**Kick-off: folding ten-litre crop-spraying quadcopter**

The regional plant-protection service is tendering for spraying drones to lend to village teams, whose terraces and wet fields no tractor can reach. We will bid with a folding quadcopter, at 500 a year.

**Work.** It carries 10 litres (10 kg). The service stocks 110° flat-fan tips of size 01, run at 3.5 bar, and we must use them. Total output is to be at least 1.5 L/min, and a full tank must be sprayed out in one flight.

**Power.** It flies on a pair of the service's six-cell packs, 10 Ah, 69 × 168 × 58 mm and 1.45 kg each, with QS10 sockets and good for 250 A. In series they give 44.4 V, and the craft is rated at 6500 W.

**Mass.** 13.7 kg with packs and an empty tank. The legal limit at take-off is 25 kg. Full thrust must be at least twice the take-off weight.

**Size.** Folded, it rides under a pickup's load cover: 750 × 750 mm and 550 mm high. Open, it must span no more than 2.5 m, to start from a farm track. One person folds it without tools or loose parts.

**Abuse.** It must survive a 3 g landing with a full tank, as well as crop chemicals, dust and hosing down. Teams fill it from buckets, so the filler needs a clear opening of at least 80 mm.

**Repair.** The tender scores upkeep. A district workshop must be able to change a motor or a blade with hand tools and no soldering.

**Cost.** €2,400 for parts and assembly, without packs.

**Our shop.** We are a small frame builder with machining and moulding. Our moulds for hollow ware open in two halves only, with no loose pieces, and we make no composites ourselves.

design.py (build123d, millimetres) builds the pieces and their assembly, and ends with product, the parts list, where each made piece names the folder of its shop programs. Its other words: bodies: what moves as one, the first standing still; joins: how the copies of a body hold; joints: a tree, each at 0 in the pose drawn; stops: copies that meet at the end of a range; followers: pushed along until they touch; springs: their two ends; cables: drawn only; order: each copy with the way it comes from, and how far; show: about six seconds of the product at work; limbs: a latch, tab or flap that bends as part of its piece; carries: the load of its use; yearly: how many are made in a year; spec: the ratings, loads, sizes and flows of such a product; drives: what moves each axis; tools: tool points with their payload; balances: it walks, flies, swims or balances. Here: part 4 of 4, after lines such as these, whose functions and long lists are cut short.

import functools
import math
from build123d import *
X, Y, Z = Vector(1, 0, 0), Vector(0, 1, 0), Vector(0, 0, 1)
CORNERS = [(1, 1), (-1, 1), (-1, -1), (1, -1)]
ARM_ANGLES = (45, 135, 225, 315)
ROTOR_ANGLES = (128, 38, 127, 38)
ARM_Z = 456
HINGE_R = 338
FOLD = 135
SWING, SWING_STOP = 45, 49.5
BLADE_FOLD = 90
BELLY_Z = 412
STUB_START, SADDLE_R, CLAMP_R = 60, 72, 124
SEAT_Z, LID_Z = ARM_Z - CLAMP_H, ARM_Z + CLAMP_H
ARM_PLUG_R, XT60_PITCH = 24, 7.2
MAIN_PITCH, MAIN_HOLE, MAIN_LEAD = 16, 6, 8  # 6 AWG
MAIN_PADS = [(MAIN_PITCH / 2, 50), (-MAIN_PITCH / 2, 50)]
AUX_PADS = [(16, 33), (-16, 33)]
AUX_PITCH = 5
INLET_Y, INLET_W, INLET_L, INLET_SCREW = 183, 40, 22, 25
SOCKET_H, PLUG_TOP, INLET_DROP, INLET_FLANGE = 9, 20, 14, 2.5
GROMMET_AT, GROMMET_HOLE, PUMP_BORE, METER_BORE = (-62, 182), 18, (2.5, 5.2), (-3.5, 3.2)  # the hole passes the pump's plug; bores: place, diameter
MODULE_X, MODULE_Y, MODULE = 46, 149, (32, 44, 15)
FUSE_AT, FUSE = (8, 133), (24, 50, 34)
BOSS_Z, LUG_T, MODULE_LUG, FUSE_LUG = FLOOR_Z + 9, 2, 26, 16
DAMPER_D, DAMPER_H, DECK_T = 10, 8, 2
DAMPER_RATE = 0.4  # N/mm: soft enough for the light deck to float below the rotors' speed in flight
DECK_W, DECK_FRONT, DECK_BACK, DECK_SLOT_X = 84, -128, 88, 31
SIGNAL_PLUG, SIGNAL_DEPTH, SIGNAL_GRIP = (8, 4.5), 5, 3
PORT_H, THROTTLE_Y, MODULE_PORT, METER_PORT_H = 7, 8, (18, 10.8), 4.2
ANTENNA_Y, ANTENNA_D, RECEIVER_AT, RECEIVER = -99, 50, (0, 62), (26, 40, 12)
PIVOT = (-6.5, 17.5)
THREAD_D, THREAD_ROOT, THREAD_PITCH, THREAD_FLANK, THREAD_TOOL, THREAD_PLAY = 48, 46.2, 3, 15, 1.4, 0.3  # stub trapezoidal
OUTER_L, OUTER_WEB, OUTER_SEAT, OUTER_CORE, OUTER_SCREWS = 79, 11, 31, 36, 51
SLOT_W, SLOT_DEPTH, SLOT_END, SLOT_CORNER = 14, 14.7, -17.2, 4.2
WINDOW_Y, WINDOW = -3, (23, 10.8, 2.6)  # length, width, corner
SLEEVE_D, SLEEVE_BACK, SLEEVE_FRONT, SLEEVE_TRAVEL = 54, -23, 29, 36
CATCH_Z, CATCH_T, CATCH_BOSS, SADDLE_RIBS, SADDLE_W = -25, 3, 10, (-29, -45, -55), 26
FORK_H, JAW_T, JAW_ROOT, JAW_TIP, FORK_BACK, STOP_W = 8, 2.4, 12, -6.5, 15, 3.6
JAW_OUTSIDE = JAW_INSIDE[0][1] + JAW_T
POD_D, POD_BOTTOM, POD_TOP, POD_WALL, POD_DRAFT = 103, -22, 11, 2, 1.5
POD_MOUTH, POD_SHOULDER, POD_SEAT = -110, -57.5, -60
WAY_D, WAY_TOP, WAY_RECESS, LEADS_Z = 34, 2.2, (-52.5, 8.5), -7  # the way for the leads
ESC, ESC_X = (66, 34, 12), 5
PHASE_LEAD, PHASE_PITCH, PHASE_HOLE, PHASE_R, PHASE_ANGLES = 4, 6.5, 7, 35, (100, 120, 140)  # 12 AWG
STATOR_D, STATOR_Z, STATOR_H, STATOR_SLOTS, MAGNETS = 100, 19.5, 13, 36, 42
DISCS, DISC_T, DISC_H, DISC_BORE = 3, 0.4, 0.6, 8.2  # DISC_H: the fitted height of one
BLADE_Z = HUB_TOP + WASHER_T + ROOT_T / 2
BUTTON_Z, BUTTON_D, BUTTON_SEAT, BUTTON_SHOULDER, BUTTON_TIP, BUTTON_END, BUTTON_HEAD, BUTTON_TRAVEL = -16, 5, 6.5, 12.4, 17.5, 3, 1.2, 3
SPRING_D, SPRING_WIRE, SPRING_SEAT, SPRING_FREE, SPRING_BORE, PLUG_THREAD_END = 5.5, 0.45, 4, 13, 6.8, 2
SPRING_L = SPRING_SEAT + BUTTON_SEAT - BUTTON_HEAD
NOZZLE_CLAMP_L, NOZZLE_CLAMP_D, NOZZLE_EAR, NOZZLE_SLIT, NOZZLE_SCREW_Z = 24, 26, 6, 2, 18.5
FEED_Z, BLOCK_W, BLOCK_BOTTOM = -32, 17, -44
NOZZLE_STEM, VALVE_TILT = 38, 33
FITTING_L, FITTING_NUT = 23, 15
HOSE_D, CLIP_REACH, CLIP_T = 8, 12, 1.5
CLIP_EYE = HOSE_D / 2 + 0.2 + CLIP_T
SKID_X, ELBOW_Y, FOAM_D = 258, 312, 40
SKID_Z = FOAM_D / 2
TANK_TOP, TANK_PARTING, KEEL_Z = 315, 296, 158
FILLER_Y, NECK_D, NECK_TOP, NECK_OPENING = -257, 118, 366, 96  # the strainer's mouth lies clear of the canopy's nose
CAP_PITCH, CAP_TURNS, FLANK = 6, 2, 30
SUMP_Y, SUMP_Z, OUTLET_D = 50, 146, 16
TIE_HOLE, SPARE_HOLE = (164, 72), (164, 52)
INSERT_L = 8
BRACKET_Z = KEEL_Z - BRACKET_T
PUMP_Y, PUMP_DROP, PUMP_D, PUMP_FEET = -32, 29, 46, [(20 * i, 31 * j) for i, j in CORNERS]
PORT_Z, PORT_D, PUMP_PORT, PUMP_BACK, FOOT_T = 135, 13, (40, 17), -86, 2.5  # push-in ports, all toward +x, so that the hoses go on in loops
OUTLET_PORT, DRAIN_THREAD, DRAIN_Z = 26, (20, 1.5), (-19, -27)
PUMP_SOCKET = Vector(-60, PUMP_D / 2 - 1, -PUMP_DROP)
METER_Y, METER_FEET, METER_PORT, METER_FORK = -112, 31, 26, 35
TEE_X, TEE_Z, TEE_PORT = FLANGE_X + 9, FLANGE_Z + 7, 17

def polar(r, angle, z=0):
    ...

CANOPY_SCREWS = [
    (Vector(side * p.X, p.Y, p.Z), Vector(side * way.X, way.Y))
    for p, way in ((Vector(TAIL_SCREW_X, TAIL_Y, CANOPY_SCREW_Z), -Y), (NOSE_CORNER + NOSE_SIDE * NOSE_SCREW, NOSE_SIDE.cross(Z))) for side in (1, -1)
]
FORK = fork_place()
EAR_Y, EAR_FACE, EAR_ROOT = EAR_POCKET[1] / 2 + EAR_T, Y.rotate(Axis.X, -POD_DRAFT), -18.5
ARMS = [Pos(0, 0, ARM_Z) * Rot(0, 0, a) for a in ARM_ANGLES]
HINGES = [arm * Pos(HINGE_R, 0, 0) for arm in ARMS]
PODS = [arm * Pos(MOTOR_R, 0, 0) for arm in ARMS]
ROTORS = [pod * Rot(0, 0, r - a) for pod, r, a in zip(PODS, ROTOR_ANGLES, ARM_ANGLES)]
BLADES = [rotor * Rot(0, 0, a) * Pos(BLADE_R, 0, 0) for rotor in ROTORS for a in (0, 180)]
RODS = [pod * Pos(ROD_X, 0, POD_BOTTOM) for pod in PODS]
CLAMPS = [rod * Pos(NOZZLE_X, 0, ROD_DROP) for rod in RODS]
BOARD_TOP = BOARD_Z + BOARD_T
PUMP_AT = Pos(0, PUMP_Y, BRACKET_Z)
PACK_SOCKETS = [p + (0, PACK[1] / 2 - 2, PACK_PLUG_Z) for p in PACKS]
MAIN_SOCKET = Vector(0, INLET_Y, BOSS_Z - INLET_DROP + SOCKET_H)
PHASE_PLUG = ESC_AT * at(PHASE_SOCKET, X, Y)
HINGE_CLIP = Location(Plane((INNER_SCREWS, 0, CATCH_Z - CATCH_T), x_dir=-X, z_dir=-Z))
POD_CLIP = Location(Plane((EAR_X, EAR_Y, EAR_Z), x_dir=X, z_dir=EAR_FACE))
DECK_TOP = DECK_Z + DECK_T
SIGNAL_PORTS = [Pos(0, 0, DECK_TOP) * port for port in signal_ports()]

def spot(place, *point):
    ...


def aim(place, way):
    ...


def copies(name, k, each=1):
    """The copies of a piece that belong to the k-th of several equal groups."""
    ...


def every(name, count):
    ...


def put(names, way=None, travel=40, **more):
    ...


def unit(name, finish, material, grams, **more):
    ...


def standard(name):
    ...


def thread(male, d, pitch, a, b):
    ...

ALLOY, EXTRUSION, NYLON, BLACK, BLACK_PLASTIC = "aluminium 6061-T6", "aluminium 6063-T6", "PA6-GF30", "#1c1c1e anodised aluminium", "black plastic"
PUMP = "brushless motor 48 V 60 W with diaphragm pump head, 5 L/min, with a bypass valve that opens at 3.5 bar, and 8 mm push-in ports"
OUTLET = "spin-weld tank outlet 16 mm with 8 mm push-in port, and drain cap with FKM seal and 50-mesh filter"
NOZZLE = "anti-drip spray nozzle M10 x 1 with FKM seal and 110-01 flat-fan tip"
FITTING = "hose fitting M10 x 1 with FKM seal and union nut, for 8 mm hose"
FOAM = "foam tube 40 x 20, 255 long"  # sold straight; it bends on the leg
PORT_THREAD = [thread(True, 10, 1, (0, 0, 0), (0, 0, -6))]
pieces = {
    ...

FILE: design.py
    "Flight controller": unit("flight controller 5 V 2 W with inertial sensors, barometer and nine keyed sockets", BLACK, "board in case", 50),
    "Satellite antenna": unit("satellite receiver with compass 5 V 0.5 W", "white plastic", "board in case", 36),
    "Receiver": unit("radio receiver 2.4 GHz, 9 channels, 5 V 0.5 W", BLACK_PLASTIC, "board in case", 14),
    "Damper": unit(f"silicone-gel vibration mount 10 x 8, M3, {DAMPER_RATE} N/mm", "#3f8fd8 rubber", "silicone", 2, threads=[thread(True, 3, 0.5, (0, 0, 0), (0, 0, -5)), thread(False, 3, 0.5, (0, 0, DAMPER_H), (0, 0, 3))]),
    "Lead grommet": unit("split grommet 18 for two cables", "black rubber", "rubber EPDM", 2),
    "Foam elbow A": unit(FOAM, "black foam", "foam", 20),
    "Foam elbow B": unit(FOAM, "black foam", "foam", 20),
    "Pump": unit(PUMP, BLACK_PLASTIC, "PP and aluminium", 250),
    "Pump rotor": unit(PUMP, "steel", "steel", 80),
    "Flow meter": unit("flow meter 5 V, 0.3 to 6 L/min, with an inlet and two outlets, 8 mm push-in", BLACK_PLASTIC, "acetal (POM)", 28),
    "Tank outlet": unit(OUTLET, BLACK_PLASTIC, "HDPE", 9, threads=[thread(True, *DRAIN_THREAD, *[(0, 0, z) for z in DRAIN_Z])]),
    "Drain cap": unit(OUTLET, BLACK_PLASTIC, "PP", 5, threads=[thread(False, *DRAIN_THREAD, (0, 0, DRAIN_Z[0] - 0.5), (0, 0, DRAIN_Z[1]))]),
    "Vent valve": unit("snap-in breather valve 8 mm", "white plastic", "silicone", 2),
    "Hose tee": unit("push-in tee 8 mm with lug", BLACK_PLASTIC, "acetal (POM)", 8),
    "Stub hose clip": unit("cushioned aluminium P-clip 8 mm", BLACK, "aluminium", 2),
    "Pod hose clip": unit("cushioned aluminium P-clip 8 mm", BLACK, "aluminium", 2),
    "Nozzle body": unit(NOZZLE, BLACK_PLASTIC, "acetal (POM)", 34, threads=[thread(True, 10, 1, (0, 0, 0), (0, 0, 6))]),
    "Nozzle cap": unit(NOZZLE, "#9be22a plastic", "acetal (POM)", 8),
    "Hose fitting": unit(FITTING, BLACK_PLASTIC, "acetal (POM)", 5, threads=[*PORT_THREAD, thread(True, 10, 1, (0, 0, FITTING_L), (0, 0, FITTING_L + 8))]),
    "Hose nut": unit(FITTING, "brass", "brass", 8, threads=[thread(False, 10, 1, (0, 0, 0), (0, 0, 8))]),
    "Port plug": unit("hexagon plug M10 x 1 with seal", BLACK_PLASTIC, "acetal (POM)", 2, threads=PORT_THREAD),
    "Shaft washer": unit("ISO7093 M5 large washer", "stainless steel", "stainless steel", 1.4),
    "Tank washer": unit("penny washer M4, 20 x 1.2", "stainless steel", "stainless steel", 2.8),
    "Tee washer": unit("ISO7093 M4 large washer", "stainless steel", "stainless steel", 0.8),
    "Canopy insert": {"bought": "INSERT M3x4"},
    "Damper insert": {"bought": "INSERT M3x5"},
    "Tank insert": {"bought": f"INSERT M4x{INSERT_L}"},
    **{name: standard(size) for size, names in {
        "TAPPING 2.9x9.5": ["Board screw", "Inlet screw", "Module screw"],
        "ISO10642 M3x8": ["Inner hinge screw", "Outer hinge screw"],
        "ISO7380 M3x6": ["Deck screw", "Canopy screw", "Pump screw"],
        "ISO7380 M3x16": ["Clip screw"],
        "ISO7380 M3x8": ["Plate screw"],
        "ISO4762 M3x12": ["Hub screw"],
        "ISO7380 M4x6": ["Skid screw"],
        "ISO7380 M4x8": ["Locating screw", "Tray screw"],
        "ISO7380 M4x10": ["Holder screw", "Bracket screw"],
        "ISO7380 M4x12": ["Nozzle clamp screw"],
        "ISO7380 M4x20": ["Pod clamp screw"],
        "ISO7380 M4x35": ["Carrier screw", "Tee screw"],
        "ISO7380 M5x10": ["Shaft screw"],
        "ISO7380 M5x20": ["Blade bolt"],
        "ISO4762 M4x45": ["Stud screw"],
        "ISO4762 M4x55": ["Root bolt", "Leg bolt", "Tank bolt"],
        "ISO4026 M8x5": ["Spring screw"],
        "ISO7089 M4": ["Root washer", "Leg washer", "Hanger washer"],
        "ISO10511 M4": ["Tee nut", "Leg nut", "Tank nut"],
    }.items() for name in names},
}

bodies = {"frame": ["Lower body-1"], "filler cap": ["Filler cap-1", "Vent valve-1", "Cap gasket-1"], "pump rotor": ["Pump rotor-1"]}
joints = [
    {"name": "pump", "type": "hinge", "on": "frame", "moves": "pump rotor", "at": [-50, PUMP_Y, BRACKET_Z - PUMP_DROP], "axis": [1, 0, 0]},
    {"name": "filler cap", "type": "screw", "on": "frame", "moves": "filler cap", "at": [0, FILLER_Y, NECK_TOP], "axis": [0, 0, 1], "pitch": CAP_PITCH, "range": [0, 360 * CAP_TURNS], "comes_out": True},
]
drives = [{"joint": "pump", "by": ["Pump-1", "Pump rotor-1"], "rated": 0.15, "peak": 0.3, "speed": 21000}]
LOCKED = "glue"  # medium thread-locker, which a key undoes
MATED = [("Main plug", "Power inlet", 1), ("Pump plug", "Pump", 1), ("Pack plug", "Battery pack", 2), ("Outlet plug", "Outlet socket", 2), ("Arm plug", "Arm socket", 4), ("Phase plug", "Speed controller", 4)]
joins = [
    ["Lead grommet-1", "Lower body-1", "snap"], ["Drain valve-1", "Lower body-1", "snap"], ["Vent valve-1", "Filler cap-1", "snap"],
    *[[name, "Controller deck-1", "glue"] for name in ("Flight controller-1", "Satellite antenna-1", "Receiver-1")],  # foam tape
    *[[name, "Upper body-1", "press"] for name in every("Damper insert", 4) + every("Limiter", 8)],  # knurled and set hot
    *[[name, "Lower body-1", "press"] for name in every("Canopy insert", 4) + every("Root insert", 12)],  # knurled and set hot
    *[[name, "Tank-1", "press"] for name in every("Tank insert", 8)],  # knurled and set hot
    *[[name, "Tank-1", "press"] for name in every("Tank bush", 4)],
    *[[name, "Distribution board-1", "solder"] for name in every("Arm socket", 4) + every("Outlet socket", 2) + every("Arm fuse", 4)],
    *[[f"{a}-{n}", f"{b}-{n}", "press"] for a, b, count in MATED for n in range(1, count + 1)],  # plugs grip by their sprung contacts and pull out by hand
    *[[name, "Flight controller-1", "press"] for name in every("Signal plug", len(SIGNAL_PORTS))],
    *[[f"Root bolt-{n}", f"Root insert-{n}", LOCKED] for n in range(1, 13)],
    *[[f"Foam elbow {hand}-{n}", f"Leg {hand}-{n}", "press"] for hand in "AB" for n in (1, 2)],
    *[[name, other, "tie"] for name in every("Battery strap", 2) for other in ("Battery tray-1", *every("Battery pack", 2))],  # shut by hook and loop
    ["Cap gasket-1", "Filler cap-1", "press"], ["Neck collar-1", "Tank-1", "weld"], ["Tank outlet-1", "Tank-1", "weld"], ["Battery pad-1", "Battery tray-1", "glue"],
    *[[name, "Pump bracket-1", LOCKED] for name in every("Pump screw", 6)],
    *[[name, f"Skid joiner-{k + 1}", LOCKED] for k in range(4) for name in copies("Skid screw", k, 2)],
]
SLEEVE_OPEN = 360 * SLEEVE_TRAVEL / THREAD_PITCH
stops, springs, limbs, followers, arm_steps, stowing = [], [], [], [], [], {}

for k, (arm, hinge, pod_at, rotor, rod_at) in enumerate(zip(ARMS, HINGES, PODS, ROTORS, RODS)):
    n = k + 1
    out, left = Vector(aim(arm, X)), Vector(aim(arm, Y))
    colour, hand = (("Red", "CCW"), ("Black", "CW"))[k % 2]
    hub_copy, plate_copy, blade_copies = f"{colour} hub-{k // 2 + 1}", f"{colour} hub plate-{k // 2 + 1}", copies(f"Blade {hand}", k // 2, 2)
    lower_washers, upper_washers, disc_springs = copies("Blade washer", k, 2), copies("Blade washer", k + 4, 2), [copies("Disc spring", k + 4 * i, 2) for i in range(DISCS)]
    caught = [f"Arm catch-{n % 4 + 1}", f"Catch stud-{n}"]
    outer_rings, inner_rings = ([f"Bearing {side} ring-{n + i}" for i in (0, 4)] for side in ("outer", "inner"))

    def one(*names):
        return [f"{name}-{n}" for name in names]

    bodies[f"arm {n}"] = [
        *one("Outer hinge", "Hinge bush", "Stop ring", "Arm tube", "Motor pod", "Locating screw", "Pod hose clip", "Pod clamp screw", "Speed controller", "Stator carrier", "Pod seal", "Stator", "Bearing spacer", "Circlip", "Rod holder"),
        *one("Phase plug", "Catch stud", "Stud screw", "Tongue bush"), f"Mouth bush-{n + 4}",
        f"Tube liner-{n + 4}", *outer_rings, *copies("Phase grommet", k, 3), *copies("Outer hinge screw", k, 4), *copies("Carrier screw", k, 3), *copies("Holder screw", k, 2),
    ]
    bodies[f"sleeve {n}"] = one("Lock sleeve", "Sleeve O-ring")
    bodies[f"rotor {n}"] = [
        *one("Rotor bell", "Magnet ring", "Rotor shaft", "Shaft collar", "Inner spacer", "Shaft washer", "Shaft screw"), *inner_rings, hub_copy, plate_copy,
        *copies("Hub screw", k, 4), *copies("Plate screw", k, 2), *copies("Blade bush", k, 2), *copies("Blade bolt", k, 2), *lower_washers, *upper_washers, *sum(disc_springs, []),
    ]
    bodies[f"nozzle {n}"] = one("Spray rod", "Rod cap", "Rod plug", "Button spring", "Spring screw", "Nozzle clamp", "Nozzle clamp screw", "Nozzle body", "Nozzle cap", "Hose fitting", "Hose nut", "Port plug")
    bodies[f"button {n}"] = one("Lock button")

    # Stowed: the hub stands across the arm and both blades lie back along it. The nozzle is set radial first, to pass the leg
    stowed = {f"rotor {n}": (ARM_ANGLES[k] + 90 - ROTOR_ANGLES[k] + 180) % 360 - 180, f"blade {n}a": BLADE_FOLD, f"blade {n}b": -BLADE_FOLD}
    stowing.update(stowed)
    joints += [
        {"name": f"fold {n}", "type": "hinge", "on": "frame", "moves": f"arm {n}", "at": spot(hinge, *PIVOT, 0), "axis": [0, 0, 1], "range": [0, FOLD], "after": {f"sleeve {n}": SLEEVE_OPEN, f"swing {n}": 0, **stowed}, "holds_by": caught},  # open, the sleeve locks it
        {"name": f"sleeve {n}", "type": "screw", "on": f"arm {n}", "moves": f"sleeve {n}", "at": spot(hinge, 0, 0, 0), "axis": list(out), "pitch": THREAD_PITCH, "range": [0, SLEEVE_OPEN], "comes_out": True},  # off the inner half's thread after four turns, it slides on to the stop ring
        {"name": f"rotor {n}", "type": "hinge", "on": f"arm {n}", "moves": f"rotor {n}", "at": spot(pod_at, 0, 0, STATOR_Z), "axis": [0, 0, 1]},
        {"name": f"swing {n}", "type": "hinge", "on": f"arm {n}", "moves": f"nozzle {n}", "at": spot(rod_at, 0, 0, BUTTON_Z), "axis": [0, 0, 1], "range": [-SWING_STOP, SWING_STOP], "after": {f"button {n}": BUTTON_TRAVEL}, "holds_by": one("Lock button", "Rod holder")},
        {"name": f"button {n}", "type": "slide", "on": f"nozzle {n}", "moves": f"button {n}", "at": spot(rod_at, -BUTTON_SEAT, 0, BUTTON_Z), "axis": list(out), "range": [0, BUTTON_TRAVEL]},
    ]
    for side, copy, place, washer in zip("ab", blade_copies, BLADES[2 * k:], upper_washers):
        bodies[f"blade {n}{side}"] = [copy]
        joints.append({"name": f"blade {n}{side}", "type": "hinge", "on": f"rotor {n}", "moves": f"blade {n}{side}", "at": spot(place, 0, 0, BLADE_Z), "axis": [0, 0, 1], "range": [-BLADE_FOLD, BLADE_FOLD], "holds_by": [washer, copy]})
    drives.append({"joint": f"rotor {n}", "by": one("Stator", "Magnet ring"), "rated": 3, "peak": 6, "speed": 24000})
    stops += [{"joint": f"fold {n}", "at": 0, "between": one("Outer hinge", "Inner hinge")}, {"joint": f"button {n}", "at": 0, "between": one("Lock button", "Rod plug")}]
    stops.append({"joint": f"button {n}", "at": BUTTON_TRAVEL, "between": one("Lock button", "Spring screw")})
    stops += [{"joint": f"fold {n}", "at": FOLD, "between": caught}, *[{"joint": f"swing {n}", "at": way * SWING_STOP, "between": one("Lock button", "Rod holder")} for way in (1, -1)]]
    for side, way in zip("ab", (1, -1)):
        name, fork = f"jaw {n}{side}", HINGES[n % 4] * FORK
        near, far = sorted((way * (STOP_W / 2 + 1), way * (JAW_OUTSIDE + 1)))
        limbs.append({"name": name, "of": caught[0], "box": [[JAW_TIP - 1, near, CATCH_Z - FORK_H - 1], [JAW_ROOT - 1, far, CATCH_Z + 1]], "at": spot(fork, JAW_ROOT - 1, way * (JAW_OUTSIDE - JAW_T / 2), CATCH_Z), "axis": [0, 0, -way], "range": [0, 6]})
        followers.append({"joint": name, "between": caught, "toward": -1})
    springs.append({"copy": f"Button spring-{n}", "from": [f"nozzle {n}", spot(rod_at, SPRING_SEAT, 0, BUTTON_Z)], "to": [f"button {n}", spot(rod_at, SPRING_SEAT - SPRING_L, 0, BUTTON_Z)]})
    joins += [
        *[[*one(a, b), how] for a, b, how in (
            ("Tube liner", "Stub tube", "glue"), ("Stub tube", "Inner hinge", "glue"), ("Arm tube", "Outer hinge", "glue"), ("Hinge pin", "Inner hinge", "press"), ("Hinge bush", "Outer hinge", "press"),
            ("Stop ring", "Outer hinge", "press"), ("Root grommet", "Stub tube", "press"), ("Motor pod", "Arm tube", "clamp"), ("Speed controller", "Motor pod", "glue"),
            ("Stator", "Stator carrier", "glue"), ("Magnet ring", "Rotor bell", "glue"), ("Rotor shaft", "Rotor bell", "press"), ("Rod plug", "Spray rod", "glue"),
            ("Nozzle clamp", "Spray rod", "clamp"), ("Rod cap", "Spray rod", "press"), ("Circlip", "Stator carrier", "snap"), ("Mouth bush", "Inner hinge", "glue"), ("Tongue bush", "Outer hinge", "glue"),
        )],
        *[[name, f"Stator carrier-{n}", "snap"] for name in copies("Phase grommet", k, 3)],
        *[[name, into, LOCKED] for screws, count, into in (
            ("Shaft screw", 1, f"Rotor shaft-{n}"), ("Hub screw", 4, f"Rotor bell-{n}"), ("Plate screw", 2, hub_copy), ("Blade bolt", 2, hub_copy), ("Carrier screw", 3, f"Stator carrier-{n}"), ("Stud screw", 1, f"Stator carrier-{n}"),
            ("Locating screw", 1, f"Motor pod-{n}"), ("Pod clamp screw", 1, f"Motor pod-{n}"), ("Holder screw", 2, f"Motor pod-{n}"), ("Spring screw", 1, f"Rod plug-{n}"), ("Nozzle clamp screw", 1, f"Nozzle clamp-{n}"),
            ("Inner hinge screw", 3, f"Tube liner-{n}"), ("Clip screw", 1, f"Tube liner-{n}"), ("Outer hinge screw", 4, f"Tube liner-{n + 4}"),
        ) for name in copies(screws, k, count)],
        *[[name, f"Stator carrier-{n}", "press"] for name in outer_rings],
        [f"Tube liner-{n + 4}", f"Arm tube-{n}", "glue"], [f"Mouth bush-{n + 4}", f"Outer hinge-{n}", "glue"],
        *[[name, f"Stub tube-{n}", "glue"] for name in copies("Stub band", k, 2)],
    ]
    round_ways = [Z, left, -left, -Z]
    arm_steps += [
        {"group": f"bell {n}", "steps": [put(one("Rotor bell")), put(one("Rotor shaft"), Z, 45), put(one("Magnet ring"), -Z, 30), put(one("Shaft collar"), -Z, 35)]},
        {"group": f"motor {n}", "steps": [
            put(one("Stator carrier")), put(one("Pod seal"), -Z, 10), put([outer_rings[1], inner_rings[1]], -Z), put(one("Bearing spacer", "Inner spacer"), -Z), put([outer_rings[0], inner_rings[0]], -Z),
            put(one("Circlip"), -Z, 15), put(copies("Phase grommet", k, 3), Z, 10), put(one("Stator"), Z), put(f"@bell {n}", Z), put(one("Shaft washer"), -Z, 15), put(one("Shaft screw"), -Z, 20),
        ]},
        {"group": f"nozzle {n}", "steps": [
            put(one("Spray rod")), put(one("Rod holder"), Z), put(one("Rod plug"), Z), put(one("Lock button"), out), put(one("Button spring"), out), put(one("Spring screw"), out),
            put(one("Nozzle clamp"), out), put(one("Nozzle clamp screw"), left, 25), put(one("Nozzle body", "Nozzle cap"), -Z, 20), put(one("Hose fitting", "Hose nut"), -out, 10), put(one("Port plug"), out, 15), put(one("Rod cap"), out, 15),
        ]},
        {"group": f"tube {n}", "steps": [put(one("Arm tube")), put(f"Tube liner-{n + 4}", -out)]},
        {"group": f"sleeve {n}", "steps": [put(one("Lock sleeve")), put(one("Sleeve O-ring"), out, 10)]},
        {"group": f"knuckle {n}", "steps": [put(one("Outer hinge")), put(one("Hinge bush"), Z, 35), put(one("Tongue bush"), -out, 15), put(f"Mouth bush-{n + 4}", out, 75)]},
        {"group": f"fork {n}", "steps": [put(one("Inner hinge")), put(one("Mouth bush"), -out, 50)]},
        {"group": f"arm {n}", "steps": [
            put(one("Stub tube")), put(one("Tube liner"), out), put(one("Root grommet"), -out, 130), put(copies("Stub band", k, 2), out, 130), put(f"@fork {n}", out, 50),
            *[put(name, way, 12) for name, way in zip(copies("Inner hinge screw", k, 3), round_ways)], put(one("Arm catch"), -Z, 12), put(one("Stub hose clip"), -Z, 12), put(one("Clip screw"), -Z, 20),
            put(f"@knuckle {n}", out, 20), put(one("Hinge pin"), Z), put(f"@sleeve {n}", path=[list(out * 4 * THREAD_PITCH), list(out * 94)], lead=THREAD_PITCH, at=spot(hinge, 0, 0, 0)), put(one("Stop ring"), out, 20), put(f"@tube {n}", out, 75),
            *[put(name, way, 12) for name, way in zip(copies("Outer hinge screw", k, 4), round_ways)],
            put(one("Motor pod"), out, 60), put(one("Locating screw"), Z, 15), put(one("Pod hose clip"), left, 12), put(one("Pod clamp screw"), aim(pod_at, EAR_FACE), 25),
            put(one("Speed controller"), Z), put(one("Phase plug"), path=[list(out * 10), [0, 0, 30]]), put(f"@motor {n}", Z, 20), put(copies("Carrier screw", k, 3), -Z), put(one("Catch stud"), -Z, 10), put(one("Stud screw"), -Z, 50),
            put(f"@nozzle {n}", -Z, 20), put(copies("Holder screw", k, 2), -Z, 15),
            put(hub_copy, Z, 10), put(copies("Hub screw", k, 4), Z), put(copies("Blade bush", k, 2), Z, 15), put(lower_washers, Z, 15), put(blade_copies, Z, 15), put(upper_washers, Z, 15), *[put(layer, Z, 15) for layer in disc_springs],
            put(plate_copy, Z, 10), put(copies("Plate screw", k, 2), Z, 15), put(copies("Blade bolt", k, 2), Z, 25),
        ]},
    ]

gear_steps = []
for k, way in enumerate((Y, -Y)):
    n = k + 1
    first, second = copies("Skid joiner", k, 2)
    gear_steps += [
        *[{"group": f"leg {hand}{n}", "steps": [put(f"Leg {hand}-{n}"), put(f"Foam elbow {hand}-{n}", along=f"Leg {hand}-{n}")]} for hand in "AB"],
        {"group": f"gear {n}", "steps": [put(f"Skid-{n}"), put(first, way), put(second, -way), put(f"@leg A{n}", way), put(f"@leg B{n}", -way), put(copies("Skid screw", k, 4), Z, 12)]},
    ]

order = [
    *arm_steps,
    *gear_steps,
    {"group": "board", "steps": [put("Distribution board-1"), put(every("Arm socket", 4) + every("Outlet socket", 2) + every("Arm fuse", 4), Z, 15)]},
    {"group": "deck", "steps": [put("Controller deck-1"), put(["Flight controller-1", "Satellite antenna-1", "Receiver-1"], Z, 15)]},
    {"group": "cap", "steps": [put("Filler cap-1"), put("Vent valve-1", Z, 15), put("Cap gasket-1", -Z, 45)]},
    {"group": "pump", "steps": [put("Pump bracket-1"), put(["Pump-1", "Pump rotor-1"], -Z, 15), put("Flow meter-1", -Z, 15), put(every("Pump screw", 6), -Z, 60), put("Pump plug-1", Y, 15)]},
    {"group": "tank", "steps": [
        put("Tank-1"), put("Neck collar-1", Z, 10), put(copies("Tank insert", 0, 4), Z, 30), put(copies("Tank insert", 1, 4), -Z, 20), put("Tank outlet-1", -Z, 20), put("Drain cap-1", -Z, 50), put("@pump", -Z, 20), put(every("Bracket screw", 4), -Z, 15),
        put("Battery tray-1", Z, 25), put(every("Tray screw", 4), Z, 15), put("Battery pad-1", Z, 30), put(every("Hose tee", 2), Z, 25), put(every("Tee screw", 2), Z), put(every("Tee washer", 2), -Z, 15), put(every("Tee nut", 2), -Z, 15),
        put(every("Tank bush", 4), -Z, 25), put("Strainer-1", Z, 55), put("@cap", Z, 50, lead=CAP_PITCH, at=[0, FILLER_Y, NECK_TOP]),
    ]},
    {"group": "lid", "steps": [put("Upper body-1"), put(every("Limiter", 8), Z, 15), put(every("Damper insert", 4), Z, 10)]},
    put("Lower body-1"), put(every("Root insert", 12), -Z, 35), put("Drain valve-1", -Z, 10), *[put(name, -way, 10) for name, (_, way) in zip(every("Canopy insert", 4), CANOPY_SCREWS)], put("Lead grommet-1", Z, 50),
    put(copies("Root clamp", 0, 4), Z), *[put(f"@arm {n}", Z, 50) for n in (1, 2, 3, 4)], put(copies("Root clamp", 1, 4), Z, 30),  # a fixture carries the motors until the lid is bolted down
    put("@lid", Z, 30), put(every("Root sleeve", 4), Z, 65), put(every("Root washer", 4), Z, 15), put(every("Root bolt", 12), Z, 75),
    put("@board", Z, 80), put(every("Board screw", 4), Z, 80), put(every("Arm plug", 4) + every("Outlet plug", 2), Z, 70),
    put("Power inlet-1", Z, 55), put(every("Inlet screw", 2), Z), put("Main fuse-1", path=[[0, 0, 2], [0, 11, 0], [0, 0, 70]]), put(["Power module-1", "Pump driver-1"], Z, 70), put(every("Module screw", 6), Z),

    put(every("Damper", 4), Z, 10), put("@deck", Z, 10), put(every("Deck screw", 4), Z, 12), *[put(f"Signal plug-{k + 1}", aim(port, Z), 6) for k, port in enumerate(SIGNAL_PORTS)],
    put("@gear 1", -Z, 50), put("@gear 2", -Z, 50), put(every("Tank hanger", 2), -Z, 50),
    *[step for k, way in enumerate((Y, -Y)) for step in (
        put(copies("Leg sleeve", k, 2), way, 55), put(copies("Leg washer", k, 2), way, 10), put(copies("Leg bolt", k, 2), way, 60), put(copies("Leg washer", k + 2, 2), -way, 12), put(copies("Leg nut", k, 2), -way, 12),
    )],
    put("@tank", -Z, 100), put(every("Tank sleeve", 4), Z, 50), put(every("Hanger washer", 2) + every("Boom clip", 2), Z, 10), put(every("Tank bolt", 4), Z, 60), put(every("Tank washer", 4), -Z, 15), put(every("Tank nut", 4), -Z, 15),
    put("Canopy-1", Z, 130), *[put(name, -way, 15) for name, (_, way) in zip(every("Canopy screw", 4), CANOPY_SCREWS)],
    put(every("Battery pack", 2), path=[[0, 0, 20], [0, 300, 0]]), put(every("Battery strap", 2), in_place="threaded"), put(every("Pack plug", 2), Y, 15), put("Main plug-1", -Z, 15),
]


def cable(d, finish, *runs):
    """runs: (body, place, points...). A point is (x, y, z), or a pair of it and its direction."""
    stations = [(body, Vector(spot(place, *(p[0] if len(p) == 2 else p))), aim(place, p[1]) if len(p) == 2 else None) for body, place, *points in runs for p in points]
    through = []
    for k, (body, point, way) in enumerate(stations):
        way = way or (point - stations[k - 1][1]).normalized() + (stations[k + 1][1] - point).normalized()
        through.append([body, [round(v, 1) for v in point], [round(v, 3) for v in Vector(way).normalized()]])
    return {"d": d, "finish": finish, "through": through}


def along_arm(k, lane, end):
    """From the stub, over the hinge and through the arm to the speed controller, in a braided sleeve. The waves are the 60 mm of slack that the fold takes."""
    def waves(start, count):
        return [((start + 40 * i, lane, 12 * (-1) ** i), X) for i in range(count)]

    return [
        ("frame", ARMS[k], *waves(110, 5), ((HINGE_R - 34, lane, 0), X), ((HINGE_R - SLOT_DEPTH, lane, 0), X)),
        (f"arm {k + 1}", ARMS[k], ((HINGE_R + OUTER_WEB, lane, 0), X), ((HINGE_R + 60, lane, 0), X), *waves(HINGE_R + 96, 4)),
        (f"arm {k + 1}", PODS[k], ((POD_SEAT - 20, end, LEADS_Z), X), ((ESC_X - ESC[0] / 2, end, LEADS_Z - 4.5), X)),
    ]


# Rails
#   44.4 V, 20 A in hover and 60 A in bursts to each arm: board > 100 A fuse > XT60 > 12 AWG pair > speed controller > MR60 > three 12 AWG phase leads > stator.
#   44.4 V, two outlets fused at 5 A: board > XT30 > power module, and board > XT30 > pump driver > sealed plug > pump motor.
#   5 V, 3 A: power module > flight controller > receiver, satellite antenna and flow meter.
# Signals, each on a keyed plug in the flight controller
#   A three-core lead to each speed controller (throttle pulse; the motors have no encoder or brake, and disarming stops them).
#   Leads from the power module, the pump driver, the flow meter (5 V, ground, pulse), the antenna and the receiver.
POLES, SIGNAL, HOSE, HERE = (("red rubber", 1), ("black rubber", -1)), "grey rubber", "clear", Location()
PLUG_Z, MODULE_TOP, SIGNAL_Z, PACK_END = BOARD_TOP + PLUG_TOP, BOSS_Z + MODULE[2], DECK_TOP + PORT_H, PACK_SOCKETS[0].Y + PLUG_TOP
INLET_TOP, MAIN_BEND, PACK_LEAD_Z, ARM_LEAD, LANE = BOSS_Z + INLET_FLANGE, 25, PACK_SOCKETS[0].Z, 5, 4.5
MAIN_LEAD_Z, LINK_X = BOARD_TOP + MAIN_BEND, PACK_SOCKETS[0].X - MAIN_PITCH / 2
PUMP_WAY, METER_WAY = ((GROMMET_AT[0] + x, GROMMET_AT[1]) for x, _ in (PUMP_BORE, METER_BORE))
MODULE_LEAD_Z, METER_LEAD_Z = DECK_TOP + MODULE_PORT[1], DECK_TOP + METER_PORT_H


def plugged(k, way=1):
    """A lead's end in the k-th signal plug; way: 1 if it starts there."""
    return "frame", SIGNAL_PORTS[k], ((0, 0, SIGNAL_GRIP), Z * way)


def hose_loop(a, b):
    """A half turn between two ports that look toward +x."""
    x, radius = max(a[0], b[0]), (a[1] - b[1]) / 2
    points = [((*a, PORT_Z), X), ((x, a[1], PORT_Z), X), ((x + radius, a[1] - radius, PORT_Z), -Y), ((x, b[1], PORT_Z), -X), ((*b, PORT_Z), -X)]
    return cable(HOSE_D, HOSE, ("frame", HERE, *[p for k, p in enumerate(points) if p not in points[:k]]))


cables = [
    cable(MAIN_LEAD, "black rubber", ("frame", HERE, ((LINK_X, PACK_END, PACK_LEAD_Z), Y), ((0, PACK_END + LINK_X, PACK_LEAD_Z - 6), -X), ((-LINK_X, PACK_END, PACK_LEAD_Z), -Y))),
    cable(3, SIGNAL, ("frame", HERE, ((0, ANTENNA_Y + ANTENNA_D / 2, SIGNAL_Z), Y)), plugged(7, -1)),
    cable(3, SIGNAL, ("frame", HERE, ((0, RECEIVER_AT[1] - RECEIVER[1] / 2, SIGNAL_Z), -Y)), plugged(8, -1)),
    cable(5, "black rubber", (
        "frame", HERE, ((-MODULE_X, MODULE_Y, MODULE_TOP), Z), ((-52.8, 165.5, MODULE_TOP + 18), (-0.4, 1, 0)), ((*PUMP_WAY, MODULE_TOP), -Z), ((*PUMP_WAY, BELLY_Z - 3), -Z),
        ((-80, 178, 372), -Z), ((-84, 178, 250), -Z), (-84, 160, 190), (-74, 105, 142),  # beside the packs' way out
    ), ("frame", PUMP_AT, (PUMP_SOCKET + Y * (PLUG_TOP + 30), -Y), (PUMP_SOCKET + Y * PLUG_TOP, -Y))),
    cable(MAIN_LEAD, "red rubber", ("frame", HERE, ((FUSE_AT[0], INLET_Y, INLET_TOP), Z), ((FUSE_AT[0], FUSE_AT[1] + FUSE[1] / 2, MAIN_LEAD_Z), -Y))),
    cable(MAIN_LEAD, "red rubber", ("frame", HERE, ((FUSE_AT[0], FUSE_AT[1] - FUSE[1] / 2, MAIN_LEAD_Z), -Y), (Vector(*MAIN_PADS[0], MAIN_LEAD_Z) + Y * MAIN_BEND, -Y), ((*MAIN_PADS[0], BOARD_TOP), -Z))),
    cable(MAIN_LEAD, "black rubber", (
        "frame", HERE, ((MAIN_PADS[1][0], INLET_Y, INLET_TOP), Z), ((MAIN_PADS[1][0] - 0.5, INLET_Y - MAIN_BEND, MAIN_LEAD_Z), -Y), (Vector(*MAIN_PADS[1], MAIN_LEAD_Z) + Y * MAIN_BEND, -Y), ((*MAIN_PADS[1], BOARD_TOP), -Z),
    )),
    cable(3, SIGNAL, plugged(6), (
        "frame", HERE, ((-37, 32, METER_LEAD_Z), Y), ((-38, DECK_BACK, METER_LEAD_Z), Y), (-54, 135, 490), ((METER_WAY[0], 172, 464), (-0.1, 0.6, -1)), ((*METER_WAY, MODULE_TOP - 6), -Z), ((*METER_WAY, BELLY_Z - 3), -Z),
        ((-85, 178, 372), -Z), ((-89, 178, 250), -Z), (-89, 160, 192), ((-80, 90, 154), -Y), ((-78, -70, 154), -Y), ((-36, METER_Y, 145), X), ((-13.5, METER_Y, 145), X),
    )),
    hose_loop((OUTLET_PORT, SUMP_Y), (PUMP_PORT[0], PUMP_Y + PUMP_PORT[1])),
    hose_loop((PUMP_PORT[0], PUMP_Y - PUMP_PORT[1]), (METER_PORT, METER_Y)),
]
for k, ((colour, side), (aux_x, aux_y)) in enumerate(zip(POLES, AUX_PADS)):
    outlet = Vector(side * math.cos(math.radians(METER_FORK)), -math.sin(math.radians(METER_FORK)))
    cables += [
        cable(MAIN_LEAD, colour, ("frame", HERE, (((LINK_X + MAIN_PITCH) * side, PACK_END, PACK_LEAD_Z), Y), (30 * side, 170, 357), ((MAIN_PITCH / 2 * side, INLET_Y, MAIN_SOCKET.Z - PLUG_TOP), Z))),
        *[cable(2, wire, (
            "frame", HERE, ((aux_x + pole * AUX_PITCH / 2, aux_y, PLUG_Z), Z), ((aux_x + 2 * side + 2 * pole, aux_y + 14, PLUG_Z + 14), Y), (22 * side + 2 * pole, 70, PLUG_Z + 14), (36 * side + 2 * pole, 116, PLUG_Z + 12), ((41 * side + 3 * pole, MODULE_Y - 16, MODULE_TOP), -Z),
        )) for wire, pole in POLES],
        cable(3, SIGNAL, (
            "frame", HERE, ((34 * side, MODULE_Y + 16, MODULE_TOP), Z), (30 * side, 148, 472), (30 * side, 122, 500), ((33 * side, 86, MODULE_LEAD_Z), -Y), ((34 * side, 29, MODULE_LEAD_Z), -Y),
        ), plugged(4 + k, -1)),
        cable(HOSE_D, HOSE, (
            "frame", HERE, (Vector(0, METER_Y, PORT_Z) + outlet * METER_PORT, outlet), (92 * side, -142, 140), (168 * side, -112, 198), ((TEE_X * side, -TIE_HOLE[1], TEE_Z - TEE_PORT), Z),
        )),
    ]
PHASE_END, PHASE_LOOP = (PHASE_PLUG * Pos(0, 0, PLUG_TOP)).position, Vector(5, 12.5)  # the loop lets the motor lift off its pod to be unplugged


def phase_lead(k, lane, angle):
    radius, z, up = PHASE_LOOP.Y - PHASE_END.Y - lane, PHASE_END.Z, polar(PHASE_R, angle)
    loop = [(PHASE_LOOP + polar(radius, a, z), polar(1, a + 90)) for a in (-90, 0, 90)]
    return cable(PHASE_LEAD, "black rubber", (f"arm {k + 1}", PODS[k], (PHASE_END + Y * lane, X), *loop, (up + Z * (POD_TOP - 1), Z), (up + Z * (STATOR_Z - 3), Z)))


for k, (i, j) in enumerate(CORNERS):
    arm, nozzle = f"arm {k + 1}", f"nozzle {k + 1}"
    cables += [
        *[cable(ARM_LEAD, colour, (
            "frame", ARMS[k], ((ARM_PLUG_R, pole * XT60_PITCH / 2, PLUG_Z - ARM_Z), Z), ((ARM_PLUG_R + 16, 4 * pole, 6), X), ((SADDLE_R, 6 * pole, 2), X),
        ), *along_arm(k, WINDOW_Y + LANE * pole, 8 * pole)) for colour, pole in POLES],
        cable(3, SIGNAL, plugged(k), (
            "frame", HERE, (((DECK_SLOT_X + 2) * i, 9 * j, SIGNAL_Z - 11), -Z), ((DECK_SLOT_X * i, 14 * j, LID_Z + 2), (0, 0.5 * j, -1)),
        ), ("frame", ARMS[k], ((SADDLE_R - 8, -5 * i * j, 10), X), ((SADDLE_R + 8, -5 * i * j, 10), X)), *along_arm(k, WINDOW_Y, 0)),
        *[phase_lead(k, PHASE_PITCH * (n - 1), angle) for n, angle in enumerate(PHASE_ANGLES)],
        cable(HOSE_D, HOSE, (
            "frame", HERE, ((TEE_X * i, -TIE_HOLE[1] + TEE_PORT * j, TEE_Z), Y * j), *[((TEE_X * i, 70, TEE_Z + 4), Y)] * (j > 0), (188 * i, 145 * j, 358),
        ), ("frame", HINGES[k] * HINGE_CLIP, ((6, CLIP_REACH, CLIP_EYE), -X), ((-5, CLIP_REACH, CLIP_EYE), -X)), (arm, ARMS[k], ((HINGE_R + 75, CLIP_REACH, -46), X)),
            (arm, PODS[k] * POD_CLIP, ((-30, CLIP_REACH, CLIP_EYE), X), ((5, CLIP_REACH, CLIP_EYE), X)), (arm, PODS[k], ((-16, 6, -100), -Z)),
            (nozzle, CLAMPS[k], ((-NOZZLE_CLAMP_L / 2 - FITTING_L - FITTING_NUT - 12, 0, FEED_Z), X), ((-NOZZLE_CLAMP_L / 2 - FITTING_L - 8, 0, FEED_Z), X))),
    ]


def all_four(name, value):
    return {f"{name} {n}": value for n in (1, 2, 3, 4)}


SPUN = {f"rotor {n}": 2160 * (-1) ** (n + 1) for n in (1, 2, 3, 4)}
show = [
    {"move": all_four("button", BUTTON_TRAVEL), "seconds": 0.2},
    {"move": {f"swing {n}": SWING * (-1) ** n for n in (1, 2, 3, 4)}, "seconds": 0.5},
    {"move": all_four("button", 0), "seconds": 0.2},
    {"move": {**SPUN, "pump": 2160}, "seconds": 2.5, "steady": True},
    {"move": all_four("button", BUTTON_TRAVEL), "seconds": 0.2},
    {"move": {**all_four("swing", 0), **all_four("sleeve", SLEEVE_OPEN), **{name: SPUN.get(name, 0) + angle for name, angle in stowing.items()}}, "seconds": 1},
    {"move": {**all_four("button", 0), **all_four("fold", FOLD)}, "seconds": 1.6},
]

product = {
    "name": "Folding ten-litre crop-spraying quadcopter",
    "yearly": 500,
    "pieces": pieces,
    "bodies": bodies,
    "joins": joins,
    "joints": joints,
    "stops": stops,
    "springs": springs,
    "limbs": limbs,
    "followers": followers,
    "drives": drives,
    "balances": True,
    "tools": [{"on": "Tank-1", "at": [0, 0, (KEEL_Z + TANK_TOP) / 2], "payload_kg": 10}],
    "carries": [{"on": ["Tank-1"], "newtons": 100}],
    "cables": cables,
    "order": order,
    "show": show,
    "spec": {
        "grams": 13700,
        "size": [None, None, 550],
        "volts": 44.4,
        "watts": 6500,
        "loads": [
            {"on": "Red hub-1", "newtons": 150, "way": [0, 0, 1]},  # full thrust
            {"on": "Leg A-1", "newtons": 190, "way": [0, 0, 1], "at": [SKID_X, 200, SKID_Z]},  # a quarter of a full landing at 3 g
        ],
        "flows": [
            {"of": "water", "bar": 3.5, "in": spot(CLAMPS[0], -NOZZLE_CLAMP_L / 2 - FITTING_L, 0, FEED_Z), "out": spot(CLAMPS[0], 0, 0, BLOCK_BOTTOM - NOZZLE_STEM - 15), "bore": 4},
        ],
    },
}
